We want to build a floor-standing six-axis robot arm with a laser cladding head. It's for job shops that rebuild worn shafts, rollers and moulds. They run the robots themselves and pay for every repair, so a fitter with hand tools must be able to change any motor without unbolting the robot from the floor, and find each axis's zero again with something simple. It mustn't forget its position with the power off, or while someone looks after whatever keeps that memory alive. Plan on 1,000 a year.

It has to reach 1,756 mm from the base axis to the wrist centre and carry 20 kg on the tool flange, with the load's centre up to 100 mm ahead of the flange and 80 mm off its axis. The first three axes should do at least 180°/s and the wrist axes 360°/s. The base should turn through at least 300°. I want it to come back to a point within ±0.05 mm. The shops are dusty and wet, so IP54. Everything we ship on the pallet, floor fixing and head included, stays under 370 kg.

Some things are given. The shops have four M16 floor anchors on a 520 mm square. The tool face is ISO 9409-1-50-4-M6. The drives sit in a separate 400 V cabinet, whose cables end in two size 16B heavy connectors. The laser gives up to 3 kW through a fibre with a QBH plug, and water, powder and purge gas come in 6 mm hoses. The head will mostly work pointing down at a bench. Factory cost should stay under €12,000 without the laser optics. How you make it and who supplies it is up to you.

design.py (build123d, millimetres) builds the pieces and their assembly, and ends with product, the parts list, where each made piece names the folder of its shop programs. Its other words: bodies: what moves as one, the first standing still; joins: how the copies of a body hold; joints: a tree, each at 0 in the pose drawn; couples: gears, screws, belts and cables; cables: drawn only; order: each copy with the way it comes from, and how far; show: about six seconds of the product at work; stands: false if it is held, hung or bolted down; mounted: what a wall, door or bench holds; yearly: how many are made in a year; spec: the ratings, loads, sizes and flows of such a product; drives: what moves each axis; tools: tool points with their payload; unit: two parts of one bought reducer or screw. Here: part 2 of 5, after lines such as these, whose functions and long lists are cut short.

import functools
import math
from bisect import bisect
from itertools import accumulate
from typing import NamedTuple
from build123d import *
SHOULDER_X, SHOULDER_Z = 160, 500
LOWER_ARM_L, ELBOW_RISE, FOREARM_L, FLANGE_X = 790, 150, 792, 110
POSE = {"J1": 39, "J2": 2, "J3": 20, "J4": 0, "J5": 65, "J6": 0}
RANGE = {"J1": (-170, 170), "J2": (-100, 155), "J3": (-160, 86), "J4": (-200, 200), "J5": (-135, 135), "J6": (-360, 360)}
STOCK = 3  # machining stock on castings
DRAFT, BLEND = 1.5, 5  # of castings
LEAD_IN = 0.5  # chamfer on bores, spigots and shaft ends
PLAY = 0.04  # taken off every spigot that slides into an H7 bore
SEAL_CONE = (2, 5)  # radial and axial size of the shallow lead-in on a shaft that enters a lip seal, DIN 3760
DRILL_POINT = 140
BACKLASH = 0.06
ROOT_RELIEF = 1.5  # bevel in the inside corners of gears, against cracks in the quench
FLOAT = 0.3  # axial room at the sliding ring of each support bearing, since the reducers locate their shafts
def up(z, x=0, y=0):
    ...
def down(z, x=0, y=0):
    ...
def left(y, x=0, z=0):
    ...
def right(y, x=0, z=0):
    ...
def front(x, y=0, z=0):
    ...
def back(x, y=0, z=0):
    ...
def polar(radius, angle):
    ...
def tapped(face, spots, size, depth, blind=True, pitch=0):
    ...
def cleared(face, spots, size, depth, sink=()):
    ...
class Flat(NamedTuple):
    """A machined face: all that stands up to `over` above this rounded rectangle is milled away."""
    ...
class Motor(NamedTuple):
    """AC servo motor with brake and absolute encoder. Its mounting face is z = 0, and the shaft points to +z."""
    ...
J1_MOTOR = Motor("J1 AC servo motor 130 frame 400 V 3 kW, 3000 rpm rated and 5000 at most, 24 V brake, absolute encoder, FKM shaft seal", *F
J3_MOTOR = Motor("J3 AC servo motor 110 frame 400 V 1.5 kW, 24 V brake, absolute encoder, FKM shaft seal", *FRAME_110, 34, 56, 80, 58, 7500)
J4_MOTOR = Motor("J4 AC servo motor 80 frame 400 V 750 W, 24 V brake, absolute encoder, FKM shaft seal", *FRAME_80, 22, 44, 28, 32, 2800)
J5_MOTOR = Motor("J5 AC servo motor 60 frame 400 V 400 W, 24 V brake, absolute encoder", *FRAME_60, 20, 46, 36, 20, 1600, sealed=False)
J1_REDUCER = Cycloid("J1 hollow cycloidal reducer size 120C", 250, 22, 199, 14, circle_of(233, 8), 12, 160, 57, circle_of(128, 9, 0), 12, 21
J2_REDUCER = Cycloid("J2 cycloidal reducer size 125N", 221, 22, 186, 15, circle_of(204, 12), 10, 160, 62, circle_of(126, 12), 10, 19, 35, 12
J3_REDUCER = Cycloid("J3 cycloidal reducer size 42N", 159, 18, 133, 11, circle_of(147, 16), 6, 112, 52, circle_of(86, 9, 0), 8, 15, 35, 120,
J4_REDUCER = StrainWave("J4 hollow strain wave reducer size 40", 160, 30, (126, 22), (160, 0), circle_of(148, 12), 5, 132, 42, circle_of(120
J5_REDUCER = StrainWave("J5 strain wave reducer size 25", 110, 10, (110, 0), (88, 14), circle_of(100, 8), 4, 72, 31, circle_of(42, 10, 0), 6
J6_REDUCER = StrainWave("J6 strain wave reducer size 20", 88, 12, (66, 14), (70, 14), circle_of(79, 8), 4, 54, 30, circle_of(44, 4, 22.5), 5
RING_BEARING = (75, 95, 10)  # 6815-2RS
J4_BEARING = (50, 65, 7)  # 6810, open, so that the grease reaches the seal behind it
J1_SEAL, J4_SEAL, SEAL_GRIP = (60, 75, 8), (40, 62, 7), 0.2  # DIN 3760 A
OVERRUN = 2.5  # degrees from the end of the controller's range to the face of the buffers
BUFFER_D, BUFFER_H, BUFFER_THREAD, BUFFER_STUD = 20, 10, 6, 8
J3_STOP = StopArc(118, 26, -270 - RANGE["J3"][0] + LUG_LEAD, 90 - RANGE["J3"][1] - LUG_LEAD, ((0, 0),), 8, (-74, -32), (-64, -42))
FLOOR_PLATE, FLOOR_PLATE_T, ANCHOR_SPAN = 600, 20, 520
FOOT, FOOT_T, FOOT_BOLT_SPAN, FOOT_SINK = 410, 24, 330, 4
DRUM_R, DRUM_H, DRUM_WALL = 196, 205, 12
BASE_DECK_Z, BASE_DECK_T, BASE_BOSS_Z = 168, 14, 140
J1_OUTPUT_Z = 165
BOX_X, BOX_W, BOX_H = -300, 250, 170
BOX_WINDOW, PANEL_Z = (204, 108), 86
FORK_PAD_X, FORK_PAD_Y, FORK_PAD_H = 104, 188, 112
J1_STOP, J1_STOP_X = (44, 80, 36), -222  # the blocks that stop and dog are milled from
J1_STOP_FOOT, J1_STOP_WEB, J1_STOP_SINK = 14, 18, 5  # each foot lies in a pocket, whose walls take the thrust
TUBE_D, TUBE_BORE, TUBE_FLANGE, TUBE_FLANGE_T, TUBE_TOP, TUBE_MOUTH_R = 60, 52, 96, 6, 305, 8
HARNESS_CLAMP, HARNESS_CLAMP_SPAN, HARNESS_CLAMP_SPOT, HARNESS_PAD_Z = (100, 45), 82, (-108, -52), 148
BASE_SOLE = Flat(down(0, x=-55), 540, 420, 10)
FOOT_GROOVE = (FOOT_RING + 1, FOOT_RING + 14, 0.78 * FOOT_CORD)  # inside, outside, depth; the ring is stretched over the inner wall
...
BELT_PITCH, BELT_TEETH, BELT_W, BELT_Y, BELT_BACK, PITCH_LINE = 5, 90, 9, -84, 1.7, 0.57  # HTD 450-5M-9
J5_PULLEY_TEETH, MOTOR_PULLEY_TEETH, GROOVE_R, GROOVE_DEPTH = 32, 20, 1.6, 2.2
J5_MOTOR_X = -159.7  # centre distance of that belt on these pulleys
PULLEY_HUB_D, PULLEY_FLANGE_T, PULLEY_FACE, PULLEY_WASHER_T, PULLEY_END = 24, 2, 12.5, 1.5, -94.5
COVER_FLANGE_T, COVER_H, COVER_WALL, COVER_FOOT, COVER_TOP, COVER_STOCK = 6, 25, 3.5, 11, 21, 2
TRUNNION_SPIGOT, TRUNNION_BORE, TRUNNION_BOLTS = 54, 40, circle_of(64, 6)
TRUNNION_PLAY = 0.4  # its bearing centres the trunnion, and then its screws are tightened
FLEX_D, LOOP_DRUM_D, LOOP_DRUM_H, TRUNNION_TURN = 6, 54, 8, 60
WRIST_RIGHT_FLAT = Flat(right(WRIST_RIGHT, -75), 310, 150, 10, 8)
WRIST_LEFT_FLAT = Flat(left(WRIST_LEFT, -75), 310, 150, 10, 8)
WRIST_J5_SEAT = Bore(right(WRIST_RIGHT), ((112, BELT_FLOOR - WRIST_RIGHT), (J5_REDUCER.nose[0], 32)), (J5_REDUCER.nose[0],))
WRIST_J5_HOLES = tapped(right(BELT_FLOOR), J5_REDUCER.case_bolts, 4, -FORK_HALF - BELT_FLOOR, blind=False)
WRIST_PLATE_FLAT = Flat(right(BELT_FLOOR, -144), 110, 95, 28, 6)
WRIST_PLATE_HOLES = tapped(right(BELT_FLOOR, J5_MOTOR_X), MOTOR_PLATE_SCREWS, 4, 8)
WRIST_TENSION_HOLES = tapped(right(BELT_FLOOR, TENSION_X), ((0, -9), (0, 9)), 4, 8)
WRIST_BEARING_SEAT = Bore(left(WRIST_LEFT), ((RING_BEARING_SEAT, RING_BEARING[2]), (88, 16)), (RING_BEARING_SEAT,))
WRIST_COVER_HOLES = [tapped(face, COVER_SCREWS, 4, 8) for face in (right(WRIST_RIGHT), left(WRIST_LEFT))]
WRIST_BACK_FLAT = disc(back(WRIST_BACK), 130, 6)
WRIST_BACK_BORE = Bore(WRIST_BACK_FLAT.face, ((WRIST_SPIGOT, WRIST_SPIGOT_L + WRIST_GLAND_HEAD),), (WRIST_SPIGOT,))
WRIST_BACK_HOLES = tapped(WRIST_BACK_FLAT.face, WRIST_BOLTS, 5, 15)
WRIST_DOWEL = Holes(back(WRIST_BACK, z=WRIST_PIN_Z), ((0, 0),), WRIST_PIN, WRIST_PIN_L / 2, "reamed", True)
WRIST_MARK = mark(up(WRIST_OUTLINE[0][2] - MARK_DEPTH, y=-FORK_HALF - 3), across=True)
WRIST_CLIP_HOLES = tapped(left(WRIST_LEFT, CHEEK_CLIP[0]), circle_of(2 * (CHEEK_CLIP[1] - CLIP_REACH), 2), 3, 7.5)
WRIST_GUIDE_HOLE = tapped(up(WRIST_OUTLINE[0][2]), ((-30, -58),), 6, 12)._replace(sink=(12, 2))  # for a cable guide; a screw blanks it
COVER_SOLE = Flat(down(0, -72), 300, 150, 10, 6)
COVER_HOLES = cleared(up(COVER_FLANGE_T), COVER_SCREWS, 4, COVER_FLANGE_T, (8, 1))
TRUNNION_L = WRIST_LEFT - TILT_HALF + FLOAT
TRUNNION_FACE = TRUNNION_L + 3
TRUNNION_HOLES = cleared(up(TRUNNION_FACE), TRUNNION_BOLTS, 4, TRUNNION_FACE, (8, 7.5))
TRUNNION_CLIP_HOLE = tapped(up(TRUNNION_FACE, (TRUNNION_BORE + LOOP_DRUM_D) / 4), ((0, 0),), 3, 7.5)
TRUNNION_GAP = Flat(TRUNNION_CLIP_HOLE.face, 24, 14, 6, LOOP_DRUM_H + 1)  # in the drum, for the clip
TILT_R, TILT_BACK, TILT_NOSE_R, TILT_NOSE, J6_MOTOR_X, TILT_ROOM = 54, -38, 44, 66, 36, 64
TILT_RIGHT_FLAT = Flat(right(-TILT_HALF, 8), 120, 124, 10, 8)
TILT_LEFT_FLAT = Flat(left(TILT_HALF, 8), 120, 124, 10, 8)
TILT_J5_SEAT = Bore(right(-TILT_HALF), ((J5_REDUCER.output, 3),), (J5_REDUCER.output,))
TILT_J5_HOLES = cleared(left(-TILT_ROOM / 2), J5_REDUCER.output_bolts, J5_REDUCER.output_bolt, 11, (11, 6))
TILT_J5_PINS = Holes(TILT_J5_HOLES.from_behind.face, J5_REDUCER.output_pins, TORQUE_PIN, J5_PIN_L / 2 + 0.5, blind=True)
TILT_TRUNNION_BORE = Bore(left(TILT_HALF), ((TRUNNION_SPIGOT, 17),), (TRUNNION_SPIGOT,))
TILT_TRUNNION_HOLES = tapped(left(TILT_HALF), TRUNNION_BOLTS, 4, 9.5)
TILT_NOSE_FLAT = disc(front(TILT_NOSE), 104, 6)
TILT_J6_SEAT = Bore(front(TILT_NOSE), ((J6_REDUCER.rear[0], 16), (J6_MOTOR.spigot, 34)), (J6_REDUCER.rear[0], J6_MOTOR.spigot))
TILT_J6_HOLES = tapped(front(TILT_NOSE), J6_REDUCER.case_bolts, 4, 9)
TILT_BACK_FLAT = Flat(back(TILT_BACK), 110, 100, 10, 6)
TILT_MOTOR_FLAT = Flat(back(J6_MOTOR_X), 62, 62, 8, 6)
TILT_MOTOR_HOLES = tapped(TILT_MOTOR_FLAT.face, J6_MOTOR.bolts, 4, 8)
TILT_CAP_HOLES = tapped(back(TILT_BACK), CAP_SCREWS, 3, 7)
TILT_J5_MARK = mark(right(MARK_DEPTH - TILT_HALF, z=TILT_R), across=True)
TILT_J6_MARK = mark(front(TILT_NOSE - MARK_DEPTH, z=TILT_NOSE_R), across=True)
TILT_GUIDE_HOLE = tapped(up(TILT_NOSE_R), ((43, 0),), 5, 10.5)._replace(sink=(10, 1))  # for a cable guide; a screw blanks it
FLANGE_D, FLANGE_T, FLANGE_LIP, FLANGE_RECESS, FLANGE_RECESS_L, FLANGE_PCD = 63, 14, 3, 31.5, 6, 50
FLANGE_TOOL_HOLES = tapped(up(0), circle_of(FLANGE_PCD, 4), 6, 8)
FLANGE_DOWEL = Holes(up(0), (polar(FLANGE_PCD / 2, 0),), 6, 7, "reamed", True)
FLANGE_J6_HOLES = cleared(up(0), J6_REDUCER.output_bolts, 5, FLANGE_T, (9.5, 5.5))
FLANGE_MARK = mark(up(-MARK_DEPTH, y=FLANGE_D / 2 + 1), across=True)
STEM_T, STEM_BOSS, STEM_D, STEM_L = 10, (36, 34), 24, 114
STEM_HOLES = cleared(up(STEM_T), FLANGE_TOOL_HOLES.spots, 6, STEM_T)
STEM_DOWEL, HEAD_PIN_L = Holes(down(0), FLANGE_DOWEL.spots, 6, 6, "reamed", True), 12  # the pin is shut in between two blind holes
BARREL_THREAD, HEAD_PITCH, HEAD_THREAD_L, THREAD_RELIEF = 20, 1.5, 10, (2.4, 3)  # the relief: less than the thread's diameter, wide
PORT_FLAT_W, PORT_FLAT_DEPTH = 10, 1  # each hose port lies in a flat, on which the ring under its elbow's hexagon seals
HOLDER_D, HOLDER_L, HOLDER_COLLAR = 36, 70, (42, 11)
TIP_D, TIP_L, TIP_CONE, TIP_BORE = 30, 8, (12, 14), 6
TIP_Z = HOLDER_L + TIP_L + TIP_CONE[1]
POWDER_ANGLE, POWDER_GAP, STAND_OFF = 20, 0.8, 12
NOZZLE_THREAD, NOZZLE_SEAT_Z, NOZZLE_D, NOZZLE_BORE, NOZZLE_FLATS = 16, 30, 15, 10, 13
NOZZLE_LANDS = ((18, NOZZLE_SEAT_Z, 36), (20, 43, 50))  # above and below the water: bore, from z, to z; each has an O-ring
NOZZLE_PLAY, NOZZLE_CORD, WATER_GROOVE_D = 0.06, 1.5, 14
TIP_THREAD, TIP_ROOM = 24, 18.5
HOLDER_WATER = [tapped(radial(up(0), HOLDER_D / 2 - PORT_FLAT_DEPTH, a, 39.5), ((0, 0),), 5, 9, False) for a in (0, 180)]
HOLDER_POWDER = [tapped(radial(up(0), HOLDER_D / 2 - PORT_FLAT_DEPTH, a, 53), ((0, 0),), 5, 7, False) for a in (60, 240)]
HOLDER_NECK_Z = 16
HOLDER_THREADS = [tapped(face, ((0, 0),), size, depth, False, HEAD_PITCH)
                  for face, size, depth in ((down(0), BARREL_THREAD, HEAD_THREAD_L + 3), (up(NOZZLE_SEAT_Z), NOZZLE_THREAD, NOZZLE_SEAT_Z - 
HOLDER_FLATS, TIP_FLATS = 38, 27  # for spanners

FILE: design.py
POST_TIE_Z, BAR_TIES = 330, (145, 250)
BRACKET_T, BRACKET_W, BRACKET_HEEL, BRACKET_REACH, BRACKET_BEND_R = 3, 36, 9, 20, 3
BRACKET_EYE_Z, BRACKET_EYE, BRACKET_RING, BRACKET_MOUTH = 36, 34, 48, 22  # the eye is open, so that the finished harness is laid in from the side
CONDUIT_D = 26

# ---------------------------------------------------------------- frames of the links, as posed
BASE = Pos(0, 0, FLOOR_PLATE_T) * Rot(0, 0, -90)
SWIVEL = BASE * Rot(0, 0, POSE["J1"])
LOWER_ARM = SWIVEL * Pos(SHOULDER_X, 0, SHOULDER_Z) * Rot(0, POSE["J2"], 0)
ELBOW = LOWER_ARM * Pos(0, 0, LOWER_ARM_L) * Rot(0, POSE["J3"], 0)
FOREARM = ELBOW * Pos(0, 0, ELBOW_RISE) * Rot(POSE["J4"], 0, 0)
WRIST = FOREARM * Pos(FOREARM_L, 0, 0)
TILT = WRIST * Rot(0, POSE["J5"], 0)
TOOL = TILT * front(FLANGE_X).location * Rot(0, 0, POSE["J6"])


# ================================================================ features
def turned(profile, at=Plane.XY):
    """A body of revolution about the plane's z, from (radius, z) corners."""
    with BuildPart() as body:
        with BuildSketch(Plane.XZ):
            Polygon(*profile, align=None)
        revolve(axis=Axis.Z)
    return at.location * body.part


def ring(inner, outer, z0, z1, at=Plane.XY):
    return turned([(inner / 2, z0), (outer / 2, z0), (outer / 2, z1), (inner / 2, z1)], at)


def broken(profile, size=LEAD_IN):
    """An anticlockwise (radius, z) profile with a chamfer on each square outside corner."""
    out = []
    for a, b, c in zip([profile[-1], *profile], profile, [*profile[1:], profile[0]]):
        come, go = (Vector(*b) - Vector(*a)).normalized(), (Vector(*c) - Vector(*b)).normalized()
        square = b[0] > 0 and come.cross(go).Z > 0.999
        out += [(b[0] - come.X * size, b[1] - come.Y * size), (b[0] + go.X * size, b[1] + go.Y * size)] if square else [b]
    return out


def wrapped(circles, inset=0.0):
    """The outline that a band takes round circles (x, y, radius), listed anticlockwise."""
    circles = [(Vector(x, y), r - inset) for x, y, r in circles]
    ways = []
    for (a, ra), (b, rb) in zip(circles, [*circles[1:], circles[0]]):
        ways.append(math.degrees(math.atan2((b - a).Y, (b - a).X) - math.acos((ra - rb) / (b - a).length)))
    edges = []
    for k, (centre, r) in enumerate(circles):
        start, sweep_angle = ways[k - 1], (ways[k] - ways[k - 1]) % 360
        points = [centre + Vector(*polar(r, start + f * sweep_angle)) for f in (0, 0.5, 1)]
        following, radius = circles[(k + 1) % len(circles)]
        edges += [Edge.make_three_point_arc(*points), Edge.make_line(points[2], following + Vector(*polar(radius, ways[k])))]
    return Face(Wire(edges))


def ridge(plane, a, b, reach=140):
    """A slab from a to b along the plane's x, whose two faces have draft both ways along the plane's y."""
    lean = reach * math.tan(math.radians(DRAFT))
    with BuildPart() as slab:
        with BuildSketch(plane):
            Polygon((a, 0), (a + lean, -reach), (b - lean, -reach), (b, 0), (b - lean, reach), (a + lean, reach), align=None)
        extrude(amount=1000, both=True)
    return slab.part


def drafted(outline, plane, above, below=0.0):
    """An outline on the parting, drawn out both ways with draft. outline(inset) gives its face."""
    slope = math.tan(math.radians(DRAFT))
    halves = [Solid.make_loft([(plane.offset(z) * outline(abs(z) * slope)).outer_wire() for z in (0, end)], ruled=True) for end in (above, -below) if end]
    return halves[0].fuse(*halves[1:]) if halves[1:] else halves[0]


def crowned(solid, radius):
    """The solid with the edges of its top rounded."""
    return solid.fillet(radius, solid.edges().group_by(Axis.Z)[-1])


def slab(x0, x1, y0, y1, radius):
    """A rounded rectangle for drafted()."""
    return lambda inset: wrapped([(x, y, radius) for x, y in ((x1 - radius, y1 - radius), (x0 + radius, y1 - radius), (x0 + radius, y0 + radius), (x1 - radius, y0 + radius))], inset)


def face_off(*flats):
    for flat in flats:
        with BuildSketch() as outline:
            Circle(flat.radius) if flat.length == 2 * flat.radius else RectangleRounded(flat.length, flat.width, flat.radius)
        extrude(flat.face * outline.sketch, amount=flat.over, dir=flat.face.z_dir, mode=Mode.SUBTRACT)


def bore(*bores):
    for face, steps, fits in bores:
        profile, z = [(0, 0)], 0
        for d, depth in steps:
            profile += [(d / 2 + LEAD_IN, z), (d / 2, z - LEAD_IN)] if d in fits else [(d / 2, z)]
            profile.append((d / 2, z := -depth))
        add(turned([*profile, (0, z)], face), mode=Mode.SUBTRACT)


def drill(*patterns, above=0.0):
    """Drills, taps, reams and counterbores; `above` also clears a cast or round surface that stands over the face."""
    cuts = []
    for holes in patterns:
        r, profile = holes.d / 2, [(0, above)]
        if holes.sink:
            profile += [(holes.sink[0] / 2, above), (holes.sink[0] / 2, -holes.sink[1]), (r, -holes.sink[1])]
        else:
            profile.append((r, above))
        profile.append((r, -holes.depth))
        if holes.blind:
            core = {"tapped": round((holes.d - holes.pitch) * 10) / 20, "reamed": r - 0.1, "drilled": r}[holes.kind]
            profile += [(core, -holes.depth), (core, -holes.drilled)] if core < r else []
            profile.append((0, -holes.drilled - core / math.tan(math.radians(holes.point / 2))))
        else:
            profile.append((0, -holes.depth))
        tool = turned(profile)
        cuts += [holes.face.location * Pos(x, y) * tool for x, y in holes.spots]
    add(cuts, mode=Mode.SUBTRACT)


def cut_teeth(module, teeth, z0, z1):
    """Involute teeth of 20 degrees, with a tooth on +x."""
    pitch_r = module * teeth / 2
    base, root, beyond = pitch_r * math.cos(math.radians(20)), pitch_r - 1.25 * module, pitch_r + 1.2 * module
    unwound = lambda r: math.degrees(math.tan(a := math.acos(min(base / r, 1))) - a)
    half_gap = lambda r: 90 / teeth + math.degrees(BACKLASH / 2 / pitch_r) - unwound(pitch_r) + unwound(r)
    flank = [(r, half_gap(r)) for r in (root + 0.45 * module, pitch_r, beyond)]
    foot = flank[0][1] - math.degrees(0.15 * module / root)
    with BuildPart() as gap:
        with BuildSketch(Plane.XY.offset(z0 - 1)):
            with BuildLine():
                one, other = (ThreePointArc(*(polar(r, side * a) for r, a in flank)) for side in (1, -1))
                Line(one @ 1, other @ 1)
                Polyline(one @ 0, polar(root, foot), polar(root, -foot), other @ 0)
            make_face()
        extrude(amount=z1 - z0 + 2, dir=(0, 0, 1))
    with PolarLocations(0, teeth, 180 / teeth):
        add(gap.part, mode=Mode.SUBTRACT)


def spanner_flats(across, z0, z1):
    with BuildSketch() as jaws:
        with GridLocations(0, across + 10, 1, 2):
            Rectangle(2 * across, 10)
    extrude(Pos(0, 0, z0) * jaws.sketch, amount=z1 - z0, dir=(0, 0, 1), mode=Mode.SUBTRACT)


def port_flat(hole):
    return Flat(hole.face, PORT_FLAT_W, 2 * PORT_FLAT_W, 1, 2 * PORT_FLAT_DEPTH)


def keyway(motor, z0, z1):
    add(Solid.make_box(motor.keyway, motor.key, z1 - z0, Plane((0, -motor.key / 2, z0))), mode=Mode.SUBTRACT)


def oval(z, x0, x1, half, fullness=3.5):
    """A level section of the hood: a full oval whose sides lean in from its middle line."""
    middle, reach, edges = (x0 + x1) / 2, (x1 - x0) / 2, []
    for side in (1, -1):
        turns = [k * math.pi / 400 for k in range(401)]
        rise = [abs(math.sin(t)) ** (2 / fullness) if 0 < k < 400 else 0 for k, t in enumerate(turns)]
        fine = [Vector(middle + (reach - 4 * r) * math.copysign(abs(math.cos(t)) ** (2 / fullness), math.cos(t)), HOOD_Y + side * half * r, z) for t, r in zip(turns, rise)]
        run = [0, *accumulate((b - a).length for a, b in zip(fine, fine[1:]))]
        points = [fine[0], *(fine[bisect(run, run[-1] * k / 16) - 1] for k in range(1, 16)), fine[-1]]
        ways = [Vector(-4, way * side * half, 0).normalized() * (run[-1] / 16) for way in (1, -1)]
        edges.append(Edge.make_spline(points, ways, parameters=list(range(17)), scale=False))
    return Wire(edges)


# ================================================================ castings
@functools.cache
def base_outside():
    parting = Plane.XY.offset(-STOCK)
    with BuildPart() as base:
        with BuildSketch(parting):
            RectangleRounded(FOOT, FOOT, 35)
        extrude(amount=FOOT_T + STOCK, taper=DRAFT)
        fillet(base.edges().group_by(Axis.Z)[-1], 3)
        drum = Solid.extrude_taper(Face(Wire.make_circle(DRUM_R, parting)), (0, 0, DRUM_H + STOCK), DRAFT)
        box = crowned(drafted(slab(BOX_X - 5.5, -120, -BOX_W / 2, BOX_W / 2, 12), parting, BOX_H + STOCK), 6)
        pads = [crowned(drafted(slab(x - 26, x + 26, -FORK_PAD_Y - 2, FORK_PAD_Y + 2, 10), parting, FORK_PAD_H), 6) for x in (-FORK_PAD_X, FORK_PAD_X)]
        add([drum, box, *pads])
        fillet(base.edges(Select.NEW), BLEND)
        well = DRUM_R - DRUM_WALL - 6
        add(turned([(0, J1_OUTPUT_Z + 6 + STOCK), (89, J1_OUTPUT_Z + 6 + STOCK), (92, BASE_DECK_Z), (well - 6, BASE_DECK_Z), (well - 1, BASE_DECK_Z + 5), (well + 1, DRUM_H + 1), (0, DRUM_H + 1)]), mode=Mode.SUBTRACT)
    return base.part


@functools.cache
def base_core():
    r, roof, boss = DRUM_R - DRUM_WALL, BASE_DECK_Z - BASE_DECK_T, BASE_BOSS_Z - STOCK
    with BuildPart() as core:
        add(turned([(0, -40), (r - 2, -40), (r, -STOCK), (r - 4, roof - 10), (r - 14, roof), (96, roof), (82, boss), (TUBE_D / 2 - STOCK, boss), (TUBE_D / 2 - STOCK - 2, DRUM_H), (0, DRUM_H)]))
        with BuildSketch(back(-140, z=PANEL_Z - 2)):
            RectangleRounded(BOX_W - 30, 140, 14)
        extrude(amount=-BOX_X - 140 - 18)
        with BuildSketch(back(BOX_X + 20, z=PANEL_Z)):
            RectangleRounded(*BOX_WINDOW, 8)
        extrude(amount=60)
        add(ring(0, DRAIN_RIB, -130, 0, BASE_DRAIN.face), mode=Mode.SUBTRACT)
        with BuildSketch(BASE_CLAMP_PAD.face.offset(STOCK)):
            RectangleRounded(CLAMP_BAR + 6, HARNESS_CLAMP[0] + 4, 5)
        extrude(amount=-BASE_DECK_T, mode=Mode.SUBTRACT)
    return core.part


@functools.cache
def make_base():
    with BuildPart() as base:
        add(base_outside())
        add(base_core(), mode=Mode.SUBTRACT)
        face_off(BASE_SOLE, BASE_UNDER_BOSS, BASE_CLAMP_PAD, BASE_TOP_BOSS, BASE_STOP_POCKET, BASE_PANEL_FLAT, BASE_PIN_SLOT, BASE_MARK)
        bore(BASE_SEAT, BASE_O_RING_SEAT, BASE_TUBE_BORE)
        add(ring(*FOOT_GROOVE[:2], 0, FOOT_GROOVE[2]), mode=Mode.SUBTRACT)
        drill(BASE_J1_HOLES, BASE_TUBE_HOLES, BASE_EARTH_HOLE, BASE_CLAMP_HOLES, BASE_FEET, BASE_PIN, BASE_STOP_HOLES, BASE_PANEL_HOLES, BASE_DRAIN_LINK)
        drill(*BASE_FORK_HOLES, BASE_DRAIN, *BASE_WEEP_HOLES, above=2)
    return base.part


def arm_room(wall):
    return drafted(lambda inset: wrapped(ARM_ROOM, -inset - wall), right(ARM_ROOM_Y - wall), 0, 100)


@functools.cache
def swivel_outside():
    side = right(0)
    upright = Plane((0, 0, 0), x_dir=(0, 0, 1), z_dir=(1, 0, 0))
    with BuildPart() as swivel:
        with BuildSketch(Plane.XY.offset(SWIVEL_SKIRT_Z - 10)):
            Circle(SWIVEL_R)
        extrude(amount=130)
        add(ridge(upright, SWIVEL_SKIRT_Z - STOCK, SWIVEL_TOP + 7, SWIVEL_R + 10), mode=Mode.INTERSECT)
        fillet([e for e in swivel.edges().filter_by(GeomType.ELLIPSE) if e.center().Z > SWIVEL_TOP], 18)
        add(arm_room(0), mode=Mode.SUBTRACT)
        pedestal = ((SHOULDER_X, SHOULDER_Z, RING_R + 1), (58, 305, 12), (168, 305, 12))
        add(drafted(lambda inset: wrapped(pedestal, inset), side, 0, RING_W + STOCK))
        add(drafted(slab(SWIVEL_R - 10, DOG_RIB[0], SWIVEL_SKIRT_Z - STOCK, 410, 3), side, DOG_RIB[1], DOG_RIB[1]))
        add(drafted(slab(SWIVEL_R - 14, DOG_RIB[0], SWIVEL_SKIRT_Z - STOCK, DOG_PAD[1], 3), side, DOG_PAD[0], DOG_PAD[0]))
    return swivel.part


@functools.cache
def swivel_core():
    r, seat, roof = SWIVEL_R - SWIVEL_WALL, J1_SEAT_Z - STOCK, SWIVEL_TOP - 11
    spigot = J1_REDUCER.spigot / 2 - STOCK
    with BuildPart() as hollow:
        add(turned([(134, seat - 5), (r, seat - 5), (r, roof - 8), (r - 8, roof), (140, roof), (134, roof - 6)]))
        with BuildSketch(Plane.XY.offset(seat + 16)):
            with Locations((0, -J1_CENTRES)):
                Circle(42)
        extrude(amount=100, mode=Mode.SUBTRACT)
        with BuildSketch(Plane.XY.offset(SWIVEL_TOP - 44)):
            with Locations((0, -150)):
                RectangleRounded(136, 100, 10)
            with Locations(*SWIVEL_EYE_HOLES.spots):
                Circle(24)
            with Locations((30, 146), *HOOD_SCREWS):
                Circle(20)
        extrude(amount=60, mode=Mode.SUBTRACT)
        add(arm_room(SWIVEL_WALL), mode=Mode.SUBTRACT)
    with BuildPart() as core:
        add(turned([(0, 170), (r - 2, 170), (r, SWIVEL_SKIRT_Z), (r, seat), (spigot, seat), (spigot, J1_SEAT_Z + 16), (93, J1_SEAT_Z + 20), (93, J1_BEARING_Z - 7), (89, J1_BEARING_Z - STOCK), (30, J1_BEARING_Z - STOCK), (30, 345), (0, 345)]))
        add(hollow.part)
    return core.part


@functools.cache
def ring_core():
    r, web = RING_BORE / 2, J2_MOTOR_Y - STOCK
    spigot, chamber = J2_REDUCER.spigot / 2 - STOCK, J2_SEAT_Y - 26
    with BuildPart() as core:
        add(turned([(0, -40), (r + 1, -40), (r + 2, 0), (r + 1, web - 5), (r - 4, web), (52, web), (52, chamber), (82, chamber), (86, chamber + 4), (86, J2_SEAT_Y - 18), (spigot, J2_SEAT_Y - 18), (spigot, J2_SEAT_Y + STOCK), (110, J2_SEAT_Y + STOCK), (110, RING_W + STOCK), (108, RING_W + 40), (0, RING_W + 40)], left(0, SHOULDER_X, SHOULDER_Z)))
    return core.part


@functools.cache
def pedestal_core():
    """The pocket that keeps the walls under the ring even."""
    return drafted(lambda inset: wrapped(PEDESTAL_POCKET, inset), right(0), 30, 56)


@functools.cache
def make_swivel():
    with BuildPart() as swivel:
        add(swivel_outside())
        add([swivel_core(), ring_core(), pedestal_core()], mode=Mode.SUBTRACT)
        face_off(SWIVEL_SKIRT_FLAT, SWIVEL_SEAT_FLAT, SWIVEL_CENTRE_FLAT, SWIVEL_MOTOR_FLAT, SWIVEL_HOOD_FLAT, SWIVEL_BRACKET_FLAT, RING_FLAT, RING_LUG_FLAT, RING_MOTOR_FLAT)
        face_off(SWIVEL_DOG_POCKET, SWIVEL_MARK, RING_MARK)
        bore(SWIVEL_SEAT, SWIVEL_CENTRE, SWIVEL_MOTOR_BORE, RING_SEAT, RING_MOTOR_BORE)
        drill(SWIVEL_J1_HOLES, SWIVEL_DOG_HOLES, SWIVEL_MOTOR_HOLES, SWIVEL_HOOD_HOLES, SWIVEL_BRACKET_HOLES, RING_J2_HOLES, RING_MOTOR_HOLES, RING_STOP_HOLES, RING_STOP_PINS, RING_CLAMP_HOLES)
        drill(SWIVEL_EYE_HOLES, SWIVEL_GREASE, RING_GREASE, above=2)
    return swivel.part


def hood_body(wall):
    """The hood's skin, or with a wall the room inside it; its top is rounded at the back and the sides."""
    slopes = [(b[1] - a[1]) / (b[0] - a[0]) for a, b in zip([HOOD_ROWS[0], *HOOD_ROWS], [*HOOD_ROWS[1:], HOOD_ROWS[-1]])]
    rows = [(z, x + wall * math.hypot(1, slope) * 1.15, HOOD_FRONT, HOOD_HALF - wall) for (z, x), slope in zip(HOOD_ROWS, slopes)]
    z, x, _, half = rows[-1]
    crown = HOOD_CROWN - wall
    for angle in (22, 42, 58, 72, 82):
        drawn_in, rise = polar(crown, angle)
        rows.append((z + rise, x + (crown - drawn_in) * 1.4 + rise / 8, HOOD_FRONT, half - (crown - drawn_in)))
    return Solid.make_loft([oval(*row) for row in rows])


@functools.cache
def hood_opening():
    """The open front, where the hood stands off the shoulder ring and the leads come out."""
    side, half = right(HOOD_Y), HOOD_HALF + 12
    outline = ((-44, 280, 10), (290, 280, 10), (SHOULDER_X, SHOULDER_Z, RING_R + 7), (-44, 320, 10))
    with BuildPart() as opening:
        add(drafted(lambda inset: wrapped(outline, inset), side, half, half))
        add(drafted(slab(72, 200, SHOULDER_Z, 660, 10), side, half, half))
    return opening.part


@functools.cache
def hood_outside():
    with BuildPart() as hood:
        add(hood_body(0))
        add(ridge(Plane((0, HOOD_Y, 0), x_dir=(0, 0, 1), z_dir=(1, 0, 0)), SWIVEL_TOP - STOCK - 2, HOOD_UNION_Z - 3), mode=Mode.INTERSECT)
        foot = slab(-154, -74, SWIVEL_TOP - STOCK - 2, SWIVEL_TOP + HOOD_FOOT_T + 4, 4)
        add(drafted(foot, right(HOOD_Y), HOOD_FOOT_HALF, HOOD_FOOT_HALF))
        add(hood_opening(), mode=Mode.SUBTRACT)
        for x, _ in HOOD_UNIONS:
            add(drafted(slab(x - 12, x + 12, HOOD_UNION_Z - 10, HOOD_UNION_Z, 3), right(HOOD_Y), 14, 14))
    return hood.part


@functools.cache
def hood_core():
    with BuildPart() as core:
        add(hood_body(HOOD_WALL))
        for x, y in HOOD_UNIONS:
            add(ring(0, 22, HOOD_UNION_Z - 10, HOOD_UNION_Z + 5, up(0, x, y)), mode=Mode.SUBTRACT)
    return core.part

@functools.cache
def make_harness_hood():
    with BuildPart() as hood:
        add(hood_outside())
        add(hood_core(), mode=Mode.SUBTRACT)
        face_off(HOOD_SOLE, *HOOD_SEATS)
        drill(HOOD_HOLES, HOOD_UNION_HOLES)
    return hood.part


def arm_section(z, half, y0, y1, wall=0, flank=0):
    """A box section with round corners, whose inner and outer faces have draft from the middle plane."""
    half, y0, y1, lean = half - flank, y0 + wall, y1 - wall, half * math.tan(math.radians(DRAFT))
    with BuildSketch() as section:
        Polygon((half, y0 + lean), (half, y1 - lean), (0, y1), (-half, y1 - lean), (-half, y0 + lean), (0, y0), align=None)
        fillet([v for v in section.vertices() if abs(v.X) > 1], max(ARM_EDGE_R - wall, 6))
    return (Pos(0, 0, z) * section.face()).outer_wire()


def seam_section(z, half, y0, _):
    width, height = ARM_SEAM
    return Wire.make_polygon([(0, y0 - height, z), (width, y0 + 0.5, z), (0, y0 + 3, z), (-width, y0 + 0.5, z)])


@functools.cache
def lower_arm_outside():
    across = Plane((0, 0, 0), x_dir=(0, 1, 0), z_dir=(0, 0, -1))
    shoulder_lug, elbow_lug = (Solid.extrude(plane * wrapped(outline), (0, 45, 0)) & ridge(across, y, 200)
                               for (y, outline), plane in ((J2_LUG, right(J2_LUG[0] - 5)), (J3_LUG, left(J3_LUG[0] - 5, z=LOWER_ARM_L))))
    with BuildPart() as shoulder_hub:
        add(ring(0, 2 * J2_HUB_R, 60, 200, left(0)))
        add(ridge(across, J2_HUB_Y, J2_HUB_OUT + STOCK + 2), mode=Mode.INTERSECT)
    with BuildPart() as elbow_hub:
        add(ring(0, 2 * J3_HUB_R, 60, 200, left(0, z=LOWER_ARM_L)))
        add(ridge(across, J3_HUB_Y, J3_HUB_OUT + STOCK + 2), mode=Mode.INTERSECT)
        fillet([e for e in elbow_hub.edges().filter_by(GeomType.ELLIPSE) if e.center().Y > J3_HUB_OUT], 12)
    with BuildPart() as arm:
        add(Solid.make_loft([arm_section(*row) for row in ARM_ROWS]))
        ledge, pad = (drafted(slab(y, y + depth, z0, z1, 3), front(0), half, half) for (half, y, z0, z1), depth in ((J3_LEDGE, 27), (ARM_PAD, 10)))
        for boss, radius in ((shoulder_lug, 6), (ledge, 2), (shoulder_hub.part, 3), (elbow_hub.part, 6)):
            add(boss)
            fillet(arm.edges(Select.NEW), radius)
        add([elbow_lug, pad, Solid.make_loft([seam_section(*row) for row in ARM_ROWS])])
    return arm.part


@functools.cache
def lower_arm_core():
    with BuildPart() as room:
        add(Solid.make_loft([arm_section(*row, ARM_WALL, flank) for row, flank in zip(ARM_ROWS, ARM_FLANKS)]))
        add(drafted(lambda inset: wrapped(J2_LUG_POCKET, LUG_WALL - inset), right(J2_LUG[0] + LUG_WALL), 0, 40))
        add(ring(0, 2 * J2_HUB_R + 2, 0, J2_HUB_OUT + 6, left(0)), mode=Mode.SUBTRACT)
        add(ring(0, 2 * J3_HUB_R + 4, 0, 300, left(0, z=LOWER_ARM_L)), mode=Mode.SUBTRACT)
    seat2, seat3 = J2_OUTPUT_Y - 6 - STOCK, J3_OUTPUT_Y - 5 - STOCK
    with BuildPart() as core:
        add(room.part)
        add(turned([(0, J2_HUB_OUT + STOCK), (J2_RECESS_R - 5, J2_HUB_OUT + STOCK), (J2_RECESS_R, J2_HUB_OUT + STOCK + 5), (J2_RECESS_R, 280), (0, 280)], left(0)))
        for z in ARM_CORE_HOLES:
            add(ring(0, ARM_CORE_HOLE_D, 80, 160, left(0, z=z)))
        with BuildSketch(left(150, z=ARM_EXIT_Z)):
            SlotOverall(150, 36, rotation=90)
        extrude(amount=70)
    skirts = [turned([(0, 50), (r, 50), (r, seat - 4), (r - 4, seat), (recess, seat), (recess - 2, floor), (0, floor)], left(0, z=z))
              for r, seat, recess, floor, z in ((J2_HUB_R - 10, seat2, J2_REDUCER.output / 2 - STOCK, J2_OUTPUT_Y - STOCK, 0), (J3_HUB_R - 8, seat3, J3_REDUCER.output / 2 - STOCK, J3_OUTPUT_Y - STOCK, LOWER_ARM_L))]
    return [core.part, *skirts]


@functools.cache
def make_lower_arm():
    with BuildPart() as arm:
        add(lower_arm_outside())
        add(lower_arm_core(), mode=Mode.SUBTRACT)
        face_off(ARM_J2_FLAT, ARM_J3_FLAT, ARM_J2_SEAT_FLAT, ARM_J3_SEAT_FLAT, *ARM_MARKS)
        bore(ARM_J2_SEAT, ARM_J3_SEAT)
        drill(ARM_J2_HOLES, ARM_J3_HOLES, ARM_EARTH_HOLE, *ARM_BRACKET_HOLES, *ARM_GREASE)
    return arm.part


def elbow_section(x, radius, centres, wall=0):
    return (front(x, z=ELBOW_RISE) * wrapped(((0, 0, radius), (*polar(centres, J4_MOTOR_ANGLE), radius - ELBOW_TAPER * centres)), wall)).outer_wire()


@functools.cache
def elbow_outside():
    across = Plane((0, 0, 0), x_dir=(0, 1, 0), z_dir=(0, 0, -1))
    face = ELBOW_BARREL_Y + STOCK + 2
    with BuildPart() as ear:
        extrude(left(0) * wrapped(((0, 0, ELBOW_BARREL_R - 10), (50, -81, 13), (*polar(J3_STOP.radius, J3_STOP.pins[1]), 13), (*polar(J3_STOP.radius, J3_STOP.screws[1]), 14))), amount=100)
        add(ridge(across, EAR_Y, face), mode=Mode.INTERSECT)
        add(turned([(0, ELBOW_FRONT + STOCK), (EAR_ROOM, ELBOW_FRONT + STOCK), (EAR_ROOM + 2, 130), (0, 130)], front(0, z=ELBOW_RISE)), mode=Mode.SUBTRACT)
    with BuildPart() as barrel:
        with BuildSketch(left(-20)):
            add(wrapped(((0, 0, ELBOW_BARREL_R), (0, -110, 46))))
            add(wrapped(((0, 0, ELBOW_BARREL_R - 2), (0, -118, 16), (47, -112, 14))))
        extrude(amount=120)
        add(ridge(across, -STOCK - 2, face), mode=Mode.INTERSECT)
    with BuildPart() as elbow:
        add(Solid.make_loft([elbow_section(*row) for row in ELBOW_ROWS], ruled=True))
        add(barrel.part)
        fillet([e for e in elbow.edges(Select.NEW) if e.center().Y < 0], BLEND)
        add(ear.part)
        for (x0, x1, y0, y1, top), stock in ((MAST_PAD, STOCK + 1), (LOAD_PAD, 0)):
            add(drafted(slab(y0, y1, ELBOW_RISE, top + stock, 6), front(0), x1, -x0))
    return elbow.part


@functools.cache
def elbow_core():
    wall, spigot, motor = J4_WALL_X, J3_REDUCER.spigot / 2 - STOCK, J3_MOTOR.spigot / 2 - STOCK
    with BuildPart() as gear_room:
        add(Solid.make_loft([elbow_section(*row, ELBOW_WALL) for row in ((wall, 80, J4_CENTRES - 2), (0, 81, J4_CENTRES - 2), (ELBOW_FRONT - 24, 79, 38))], ruled=True))
        add(ring(0, 2 * ELBOW_BARREL_R + 4, -100, 100, left(0)), mode=Mode.SUBTRACT)
        add(ring(0, 22, 52, 90, left(0, *polar(J3_STOP.radius, -J3_STOP.screws[0]))), mode=Mode.SUBTRACT)
        add(ring(0, LOAD_BOSS[0], -LOAD_BOSS[1], 0, Plane(ELBOW_LOAD_HOLE.seats[0])), mode=Mode.SUBTRACT)
        add(ring(0, J4_REDUCER.rear[0] - 2 * STOCK, ELBOW_FRONT - 30, ELBOW_FRONT + 40, front(0, z=ELBOW_RISE)))
        add(ring(0, J4_SEAL[1] - 2 * STOCK, -30, 35, ELBOW_REAR))
        add(ring(0, J4_MOTOR.spigot - 2 * STOCK, -30, 35, J4_MOTOR_FACE))
    j3_room = turned([(0, -40), (motor, -40), (motor, 20), (57, 20), (60, 23), (60, J3_SEAT_Y - 13), (spigot, J3_SEAT_Y - 13), (spigot, J3_SEAT_Y + STOCK), (78, J3_SEAT_Y + STOCK), (78, 115), (0, 115)], left(0))
    return [gear_room.part, j3_room]


@functools.cache
def make_elbow_housing():
    with BuildPart() as elbow:
        add(elbow_outside())
        add(elbow_core(), mode=Mode.SUBTRACT)
        face_off(ELBOW_J3_FLAT, ELBOW_MOTOR_FLAT, ELBOW_FRONT_FLAT, ELBOW_BACK_FLAT, ELBOW_PAD_FLAT, ELBOW_J3_MARK, ELBOW_J4_MARK)
        bore(ELBOW_J3_SEAT, ELBOW_MOTOR_BORE, ELBOW_J4_SEAT, ELBOW_BEARING_BORE, ELBOW_SEAL_SEAT, ELBOW_J4_MOTOR_BORE)
        drill(ELBOW_J3_HOLES, ELBOW_J3_PINS, ELBOW_STOP_HOLES, ELBOW_STOP_PINS, ELBOW_MOTOR_HOLES, ELBOW_J4_HOLES, ELBOW_J4_MOTOR_HOLES, ELBOW_J4_GREASE, ELBOW_LEAD_PLATE_HOLES, ELBOW_MAST_HOLES, ELBOW_BRACKET_HOLES)
        drill(ELBOW_J3_GREASE, ELBOW_J4_OUTLET, ELBOW_LOAD_HOLE, above=2)
    return elbow.part


@functools.cache
def forearm_outside():
    neck, end, x1 = FOREARM_ROWS[0][0], FOREARM_ROWS[-1][0], FOREARM_END + STOCK + 0.5
    collars = ((ROOT_FLANGE_R, FOREARM_ROOT - STOCK - 1, neck + 0.5), (END_FLANGE_R, end - 0.5, x1), (WRIST_SPIGOT / 2 + STOCK, FOREARM_END - 5, x1 + WRIST_SPIGOT_L))
    with BuildPart() as forearm:
        with BuildSketch(Plane.XZ):
            with BuildLine():
                taper = FilletPolyline((neck + 6, FOREARM_ROWS[0][1]), FOREARM_ROWS[1], (end - 6, FOREARM_ROWS[-1][1]), radius=FOREARM_SWEEP)
                Polyline(taper @ 1, (end + 2, END_SEAT_D / 2 - 0.6), (end + 2, 0), (neck - 2, 0), (neck - 2, ROOT_SEAT_D / 2 - 0.2), taper @ 0)
            make_face()
        revolve(axis=Axis.X)
        add([ring(0, 2 * r, a - 1, b + 1, front(0)) & ridge(right(0), a, b) for r, a, b in collars])
        for x, top in FOREARM_BOSSES:
            add(crowned(Solid.make_cone(FOREARM_BOSS_D / 2 + 1, FOREARM_BOSS_D / 2, 16, up(top - 16, x)), 2))
    return forearm.part


@functools.cache
def forearm_core():
    root, end = FOREARM_ROOT + 12, FOREARM_END - 8
    tube = [(r - FOREARM_WALL, x) for x, r in FOREARM_ROWS]
    return turned([(0, FOREARM_ROOT - 50), (23, FOREARM_ROOT - 50), (23, root), (tube[0][0] - 6, root), *tube, (tube[-1][0] - 4, end), (28, end), (28, FOREARM_END + 55), (0, FOREARM_END + 55)], front(0))


@functools.cache
def make_forearm():
    spigot = (WRIST_SPIGOT - PLAY) / 2
    tip = FOREARM_END + WRIST_SPIGOT_L
    with BuildPart() as forearm:
        add(forearm_outside())
        add(forearm_core(), mode=Mode.SUBTRACT)
        face_off(FOREARM_ROOT_FLAT, FOREARM_MARK)
        bore(FOREARM_SEAT)
        add(ring(ROOT_SEAT_D, 160, 0, 6, FOREARM_ROOT_HOLES.face), mode=Mode.SUBTRACT)
        add(ring(END_SEAT_D, 160, 0, 6, FOREARM_END_HOLES.face), mode=Mode.SUBTRACT)
        add(turned([(0, tip), (spigot - LEAD_IN, tip), (spigot, tip - LEAD_IN), (spigot, FOREARM_END), (80, FOREARM_END), (80, tip + 9), (0, tip + 9)], front(0)), mode=Mode.SUBTRACT)
        bore(FOREARM_GLAND_SEAT)
        drill(FOREARM_ROOT_HOLES, FOREARM_END_HOLES, FOREARM_DOWEL, *FOREARM_BOSS_HOLES)
    return forearm.part


@functools.cache
def wrist_outside():
    with BuildPart() as wrist:
        extrude(right(0) * wrapped(WRIST_OUTLINE), amount=100, both=True)
        add(ridge(front(0), WRIST_RIGHT - STOCK - 1.5, WRIST_LEFT + STOCK + 1.5), mode=Mode.INTERSECT)
        add(turned([(0, WRIST_BACK - STOCK - 2), (END_FLANGE_R, WRIST_BACK - STOCK + 1), (END_FLANGE_R, -196), (END_FLANGE_R - 5, -165), (0, -165)], front(0)))
        fillet(wrist.edges(Select.NEW), BLEND)
        fork = slab(FORK_THROAT, 120, -FORK_HALF, FORK_HALF, 16)
        add(drafted(lambda inset: fork(-inset), Plane.XY, 80, 80), mode=Mode.SUBTRACT)
    return wrist.part


@functools.cache
def wrist_core():
    floor, rear = BELT_FLOOR - STOCK, WRIST_OUTLINE[1:]
    with BuildPart() as core:
        extrude(right(floor) * wrapped(((0, 0, WRIST_OUTLINE[0][2] - 2), *rear), WRIST_RIM), amount=45)
        extrude(right(95) * wrapped((*rear, (FORK_THROAT - 17, -38, 20), (FORK_THROAT - 17, 38, 20)), WRIST_RIM + 0.5), amount=95 + 50)
        with BuildSketch(right(-40, J5_MOTOR_X)):
            RectangleRounded(68, 66, 8)
        extrude(amount=40)
        add(ring(0, J5_REDUCER.nose[0] - 2 * STOCK, -80, 95, left(0)))
        add(ring(0, WRIST_SPIGOT - 2 * STOCK, WRIST_BACK - 40, -180, front(0)))
    return core.part


@functools.cache
def make_wrist_body():
    with BuildPart() as wrist:
        add(wrist_outside())
        add(wrist_core(), mode=Mode.SUBTRACT)
        face_off(WRIST_RIGHT_FLAT, WRIST_LEFT_FLAT, WRIST_PLATE_FLAT, WRIST_BACK_FLAT, WRIST_MARK)
        bore(WRIST_J5_SEAT, WRIST_BEARING_SEAT, WRIST_BACK_BORE)
        drill(WRIST_J5_HOLES, WRIST_PLATE_HOLES, WRIST_TENSION_HOLES, *WRIST_COVER_HOLES, WRIST_BACK_HOLES, WRIST_DOWEL, WRIST_CLIP_HOLES, WRIST_GUIDE_HOLE)
    return wrist.part


def cover_section(z, inset):
    return (Pos(0, 0, z) * wrapped(WRIST_OUTLINE, inset)).outer_wire()


@functools.cache
def cover_outside():
    with BuildPart() as cover:
        add(Solid.make_loft([cover_section(-COVER_STOCK, 0), cover_section(COVER_FLANGE_T - 1, 0.3), cover_section(COVER_FLANGE_T, 1.3)], ruled=True))
        add(crowned(Solid.make_loft([cover_section(COVER_FLANGE_T - 1, COVER_FOOT - 0.5), cover_section(COVER_H, COVER_TOP)], ruled=True), 6))
        fillet(cover.edges(Select.NEW), 3)
    return cover.part


@functools.cache
def cover_core():
    return crowned(Solid.make_loft([cover_section(-COVER_STOCK, COVER_FOOT + 0.5), cover_section(COVER_H - COVER_WALL, COVER_TOP + 2.5)], ruled=True), 3)


@functools.cache
def make_wrist_cover():
    with BuildPart() as cover:
        add(cover_outside())
        add(cover_core(), mode=Mode.SUBTRACT)
        face_off(COVER_SOLE)
        drill(COVER_HOLES)
    return cover.part


@functools.cache
def tilt_outside():
    with BuildPart() as tilt:
        add(ring(0, 2 * TILT_R, -60, 60, left(0)))
        add(ridge(front(0), -TILT_HALF - STOCK - 1, TILT_HALF + STOCK + 1), mode=Mode.INTERSECT)
        add(ridge(right(0), TILT_BACK - STOCK - 1, 100), mode=Mode.INTERSECT)
        add(turned([(0, 0), (TILT_NOSE_R, 0), (TILT_NOSE_R, TILT_NOSE + STOCK - 1), (0, TILT_NOSE + STOCK + 2)], front(0)))
    return tilt.part


@functools.cache
def tilt_core():
    with BuildPart() as core:
        with BuildSketch(back(J6_MOTOR_X - STOCK)):
            RectangleRounded(TILT_ROOM, TILT_ROOM, 8)
        extrude(amount=105)
        add(turned([(0, 20), (22, 20), (22, TILT_NOSE - 13), (30, TILT_NOSE - 13), (30, 100), (0, 100)], front(0)))
        add(ring(0, TRUNNION_SPIGOT - 2 * STOCK, 20, 75, left(0)))
    return core.part


@functools.cache
def make_tilt_housing():
    with BuildPart() as tilt:
        add(tilt_outside())
        add(tilt_core(), mode=Mode.SUBTRACT)
        face_off(TILT_RIGHT_FLAT, TILT_LEFT_FLAT, TILT_NOSE_FLAT, TILT_BACK_FLAT, TILT_MOTOR_FLAT, TILT_J5_MARK, TILT_J6_MARK)
        bore(TILT_J5_SEAT, TILT_TRUNNION_BORE, TILT_J6_SEAT)
        drill(TILT_J5_PINS, TILT_TRUNNION_HOLES, TILT_J6_HOLES, TILT_MOTOR_HOLES, TILT_CAP_HOLES)
        drill(TILT_J5_HOLES, TILT_GUIDE_HOLE, above=1)
    return tilt.part


# ================================================================ turned pieces but for the head
def tube_profile():
    bore_r, r, z = TUBE_BORE / 2, (TUBE_D - PLAY) / 2, TUBE_TOP - BASE_BOSS_Z
    mouth = (bore_r, -TUBE_FLANGE_T)
    chamfered = broken([mouth, (TUBE_FLANGE / 2, -TUBE_FLANGE_T), (TUBE_FLANGE / 2, 0), (r, 0), (r, z - SEAL_CONE[1]), (r - SEAL_CONE[0], z), (bore_r, z)], 1)
    return [mouth, *chamfered[2:]]


TUBE_HOLES = cleared(down(-TUBE_FLANGE_T), BASE_TUBE_HOLES.spots, 5, TUBE_FLANGE_T)


def make_cable_tube():
    with BuildPart() as tube:
        add(turned(tube_profile()))
        fillet(tube.edges().group_by(Axis.Z)[0].sort_by(SortBy.LENGTH)[0], TUBE_MOUTH_R)
        drill(TUBE_HOLES)
    return tube.part


def tip_r(module, teeth):
    return module * (teeth + 2) / 2


def j1_gear_profile():
    r, seat, journal = tip_r(J1_MODULE, J1_TEETH), J1_BEARING_Z - J1_GEAR_Z, J1_JOURNAL / 2
    top = seat + RING_BEARING[2]
    return broken([(J1_HUB_BORE / 2, J1_HUB_L), (J1_HUB_D / 2, J1_HUB_L), (J1_HUB_D / 2, 0), (r, 0), (r, J1_GEAR_T), (journal + 3 + ROOT_RELIEF, J1_GEAR_T), (journal + 3, J1_GEAR_T + ROOT_RELIEF), (journal + 3, seat), (journal, seat), (journal, top), (J1_HUB_BORE / 2, top)])


def make_j1_gear():
    with BuildPart() as gear:
        add(turned(j1_gear_profile()))
        cut_teeth(J1_MODULE, J1_TEETH, 0, J1_GEAR_T)
        drill(J1_GEAR_HOLES)
    return gear.part


class Pinion(NamedTuple):
    """A keyed pinion, drawn where it sits on its motor's shaft."""

    motor: Motor
    module: float
    teeth: int
    face: float
    hub: float

    @property
    def end(self):
        return self.motor.shaft_l + 1

    @property
    def profile(self):
        bore_r, r, z0, z1 = self.motor.shaft / 2, tip_r(self.module, self.teeth), self.motor.shoulder, self.end
        return broken([(bore_r, z0), (self.hub / 2, z0), (self.hub / 2, z1 - self.face), (r, z1 - self.face), (r, z1), (bore_r, z1)])


J1_PINION = Pinion(J1_MOTOR, J1_MODULE, J1_PINION_TEETH, J1_PINION_T, J1_PINION_HUB)
J4_PINION = Pinion(J4_MOTOR, J4_MODULE, J4_PINION_TEETH, J4_PINION_T, J4_PINION_HUB)


def keyed_pinion(p):
    with BuildPart() as pinion:
        add(turned(p.profile))
        cut_teeth(p.module, p.teeth, p.end - p.face, p.end)
        keyway(p.motor, 0, p.end + 1)
    return pinion.part


def make_j1_pinion():
    return keyed_pinion(J1_PINION)


def make_j4_pinion():
    return keyed_pinion(J4_PINION)


def j4_gear_profile():
    r, journal, seat = tip_r(J4_MODULE, J4_TEETH), J4_BEARING[0] / 2, J4_BEARING_X + J4_BEARING[2] + FLOAT
    z0, z1, socket = J4_GEAR_X, J4_GEAR_X + J4_GEAR_T, J4_GEAR_END - J4_INPUT_L
    outside = [(journal, J4_BEARING_X), (journal, seat), (journal + 2, seat), (journal + 2, z0 - ROOT_RELIEF), (journal + 2 + ROOT_RELIEF, z0), (r, z0), (r, z1),
               (J4_HUB_D / 2 + ROOT_RELIEF, z1), (J4_HUB_D / 2, z1 + ROOT_RELIEF), (J4_HUB_D / 2, J4_GEAR_END)]
    return broken([(J4_HOLLOW / 2, J4_BEARING_X), *outside, (J4_INPUT_D / 2, J4_GEAR_END), (J4_INPUT_D / 2, socket), (J4_HOLLOW / 2, socket)])


def make_j4_gear():
    with BuildPart() as gear:
        add(turned(j4_gear_profile()))
        cut_teeth(J4_MODULE, J4_TEETH, J4_GEAR_X, J4_GEAR_X + J4_GEAR_T)
        drill(*J4_SET_SCREWS)
    return gear.part


def sleeve_profile():
    bore_r, r, z = SLEEVE_BORE / 2, (SLEEVE_D - PLAY) / 2, SLEEVE_START - FOREARM_ROOT - SLEEVE_FLANGE_T
    mouth = (bore_r, SLEEVE_COLLAR)
    chamfered = broken([(bore_r, z), (r - SEAL_CONE[0], z), (r, z + SEAL_CONE[1]), (r, -SLEEVE_FLANGE_T), (SLEEVE_FLANGE / 2, -SLEEVE_FLANGE_T), (SLEEVE_FLANGE / 2, 0),
                        (SLEEVE_O_RING / 2, 0), (SLEEVE_O_RING / 2, SLEEVE_COLLAR), mouth])
    return [*chamfered[:-2], mouth]

def make_cable_sleeve():
    with BuildPart() as sleeve:
        add(turned(sleeve_profile()))
        fillet(sleeve.edges().group_by(Axis.Z)[-1].sort_by(SortBy.LENGTH)[0], SLEEVE_MOUTH_R)
    return sleeve.part


class Pulley(NamedTuple):
    """A toothed pulley with one flange; z = 0 is its outer end, where a washer is the second flange."""

    teeth: int
    length: float

    @property
    def radius(self):
        return self.teeth * BELT_PITCH / (2 * math.pi) - PITCH_LINE

    @property
    def rim(self):
        return round(self.radius + 3)

    @property
    def profile(self):
        bore_r, flange = J5_MOTOR.shaft / 2, -PULLEY_FACE - PULLEY_FLANGE_T
        return broken([(bore_r, -self.length), (PULLEY_HUB_D / 2, -self.length), (PULLEY_HUB_D / 2, flange), (self.rim, flange), (self.rim, -PULLEY_FACE), (self.radius, -PULLEY_FACE), (self.radius, 0), (bore_r, 0)])


MOTOR_PULLEY = Pulley(MOTOR_PULLEY_TEETH, BELT_FLOOR - J5_MOTOR.shoulder - PULLEY_END)
J5_PULLEY = Pulley(J5_PULLEY_TEETH, BELT_FLOOR - J5_REDUCER.flange - 1 - PULLEY_END)


def toothed_pulley(p):
    with BuildPart() as pulley:
        add(turned(p.profile))
        with BuildSketch():
            with PolarLocations(p.radius - GROOVE_DEPTH + GROOVE_R + 1.5, p.teeth):
                SlotCenterToCenter(3, 2 * GROOVE_R)
        extrude(amount=-PULLEY_FACE, mode=Mode.SUBTRACT)
        keyway(J5_MOTOR, -p.length - 1, 1)
    return pulley.part


def make_motor_pulley():
    return toothed_pulley(MOTOR_PULLEY)


def make_j5_pulley():
    return toothed_pulley(J5_PULLEY)


def trunnion_profile():
    bore_r, spigot, journal = TRUNNION_BORE / 2, (TRUNNION_SPIGOT - TRUNNION_PLAY) / 2, RING_BEARING[0] / 2
    drum = [(LOOP_DRUM_D / 2, TRUNNION_FACE), (LOOP_DRUM_D / 2, TRUNNION_FACE + LOOP_DRUM_H), (bore_r, TRUNNION_FACE + LOOP_DRUM_H)]
    return broken([(bore_r, -5), (spigot, -5), (spigot, 0), (journal, 0), (journal, TRUNNION_L), (journal + 3, TRUNNION_L), (journal + 3, TRUNNION_FACE), *drum])


def make_trunnion():
    with BuildPart() as trunnion:
        add(turned(trunnion_profile()))
        face_off(TRUNNION_GAP)
        drill(TRUNNION_HOLES, TRUNNION_CLIP_HOLE)
    return trunnion.part


def flange_profile():
    seat, recess, z = J6_REDUCER.output / 2, FLANGE_RECESS / 2, -FLANGE_T - FLANGE_LIP
    return broken([(8, -FLANGE_T), (seat, -FLANGE_T), (seat, z), (FLANGE_D / 2, z), (FLANGE_D / 2, 0), (recess, 0), (recess, -FLANGE_RECESS_L), (8, -FLANGE_RECESS_L)])


def make_tool_flange():  # ISO 9409-1-50-4-M6
    with BuildPart() as flange:
        add(turned(flange_profile()))
        drill(FLANGE_TOOL_HOLES, FLANGE_DOWEL, FLANGE_J6_HOLES)
        face_off(FLANGE_MARK)
    return flange.part


STEM_THREAD = tapped(up(STEM_L), ((0, 0),), 12, 20)


def stem_profile():
    spigot, boss, z = (FLANGE_RECESS - PLAY) / 2, STEM_BOSS[0] / 2, 1 - FLANGE_RECESS_L
    return broken([(0, z), (spigot, z), (spigot, 0), (FLANGE_D / 2, 0), (FLANGE_D / 2, STEM_T), (boss, STEM_T), (boss, STEM_BOSS[1]), (STEM_D / 2, STEM_BOSS[1] + 6), (STEM_D / 2, STEM_L), (0, STEM_L)])


def make_head_stem():  # mates with ISO 9409-1-50-4-M6
    with BuildPart() as stem:
        add(turned(stem_profile()))
        drill(STEM_HOLES, STEM_DOWEL, STEM_THREAD)
    return stem.part


def holder_profile():
    (upper, seat, water), (lower, _, powder) = NOZZLE_LANDS
    lens_end, neck, mouth = ((size - HEAD_PITCH) / 2 for size in (BARREL_THREAD, NOZZLE_THREAD, TIP_THREAD))
    collar = HOLDER_L - HOLDER_COLLAR[1]
    outside = [(lens_end, 0), (HOLDER_D / 2, 0), (HOLDER_D / 2, collar), (HOLDER_COLLAR[0] / 2, collar), (HOLDER_COLLAR[0] / 2, HOLDER_L), (mouth, HOLDER_L)]
    cones = [(mouth, powder), (lower / 2, powder - 2), (lower / 2, water + 1), (upper / 2, water - 1)]  # they lead the O-rings in
    return broken([*outside, *cones, (upper / 2, seat), (neck, seat), (neck, HOLDER_NECK_Z), (lens_end, HOLDER_NECK_Z)])


def make_nozzle_holder():
    with BuildPart() as holder:
        add(turned(holder_profile()))
        face_off(*map(port_flat, HOLDER_WATER + HOLDER_POWDER))
        drill(*HOLDER_THREADS, *HOLDER_WATER, *HOLDER_POWDER)
        spanner_flats(HOLDER_FLATS, HOLDER_L - HOLDER_COLLAR[1], HOLDER_L)
    return holder.part


def powder_cone(side, radius):
    """From the tip up to that radius, one wall of the powder's cone: the nozzle (side -1) or the cap (side 1)."""
    slope = math.tan(math.radians(POWDER_ANGLE))
    tip = STAND_OFF * slope + side * POWDER_GAP / 2
    return [(tip, TIP_Z), (radius, TIP_Z - (radius - tip) / slope)]


def threaded_end(size, bore, shoulder):
    """The corners of a male thread that ends at a shoulder."""
    end = shoulder - HEAD_THREAD_L
    return [(bore / 2, end), (size / 2 - 1, end), (size / 2, end + 1), (size / 2, shoulder)]


def relief(size, shoulder):
    return size - THREAD_RELIEF[0], shoulder - THREAD_RELIEF[1], shoulder


# Grooves: diameter, from z, to z
NOZZLE_SEALS = [(bore - 1.6 * NOZZLE_CORD, z0 + 2, z0 + 4) for bore, z0, _ in NOZZLE_LANDS]
WATER_GROOVE = (WATER_GROOVE_D, NOZZLE_LANDS[0][2], NOZZLE_LANDS[1][1])
NOZZLE_FLATS_Z = HOLDER_L + 2


def nozzle_profile():
    (upper, seat, _), (lower, water, powder) = (((bore - NOZZLE_PLAY) / 2, z0, z1) for bore, z0, z1 in NOZZLE_LANDS)
    lands = [(upper, seat), (upper, water), (lower - LEAD_IN, water), (lower, water + LEAD_IN), (lower, powder - LEAD_IN), (lower - LEAD_IN, powder), (NOZZLE_D / 2, powder)]
    funnel = (NOZZLE_BORE - TIP_BORE) / 2 / math.tan(math.radians(DRILL_POINT / 2))
    inside = [(TIP_BORE / 2, TIP_Z), (TIP_BORE / 2, HOLDER_L + funnel), (NOZZLE_BORE / 2, HOLDER_L)]
    return [*threaded_end(NOZZLE_THREAD, NOZZLE_BORE, seat), *lands, *powder_cone(-1, NOZZLE_D / 2)[::-1], *inside]


def make_nozzle():
    with BuildPart() as nozzle:
        add(turned(nozzle_profile()))
        for d, z0, z1 in (relief(NOZZLE_THREAD, NOZZLE_SEAT_Z), *NOZZLE_SEALS, WATER_GROOVE):
            add(ring(d, HOLDER_D, z0, z1), mode=Mode.SUBTRACT)
        spanner_flats(NOZZLE_FLATS, NOZZLE_FLATS_Z, TIP_Z)
    return nozzle.part


def nozzle_cap_profile():
    outside = [(TIP_D / 2 - LEAD_IN, HOLDER_L), (TIP_D / 2, HOLDER_L + LEAD_IN), (TIP_D / 2, HOLDER_L + TIP_L), (TIP_CONE[0] / 2, TIP_Z)]
    return [*threaded_end(TIP_THREAD, TIP_ROOM, HOLDER_L), *outside, *powder_cone(1, TIP_ROOM / 2)]


def make_nozzle_cap():
    d, z0, z1 = relief(TIP_THREAD, HOLDER_L)
    with BuildPart() as cap:
        add(turned(nozzle_cap_profile()))
        add(ring(d, HOLDER_D, z0, z1), mode=Mode.SUBTRACT)
        spanner_flats(TIP_FLATS, HOLDER_L, TIP_Z)
    return cap.part


# ================================================================ milled and moulded pieces
def dog_half(x):
    """Half the width of the dog's web, whose flanks lie flat on the buffers when J1 has overrun."""
    lean = math.radians(180 - RANGE["J1"][1] - OVERRUN)
    return ((x - J1_STOP_X) * math.sin(lean) - J1_STOP_WEB / 2 - BUFFER_H) / math.cos(lean)


STOP_ENDS = (-J1_STOP[0] / 2, J1_STOP[0] / 2)
STOP_FLANK, DOG_FLANK = [(x, J1_STOP_WEB / 2) for x in STOP_ENDS], [(x, dog_half(x)) for x in STOP_ENDS]


def tee_block(flank, *holes):
    with BuildPart() as block:
        Box(*J1_STOP[:2], J1_STOP_FOOT, align=(Align.CENTER, Align.CENTER, Align.MIN))
        with BuildSketch():
            Polygon(*((x, -y) for x, y in flank), *flank[::-1], align=None)
        extrude(amount=J1_STOP[2])
        drill(J1_STOP_HOLES, *holes)
    return block.part


def make_j1_stop():
    return tee_block(STOP_FLANK, J1_STOP_BUFFER_HOLES)


def make_j1_dog():
    return tee_block(DOG_FLANK)
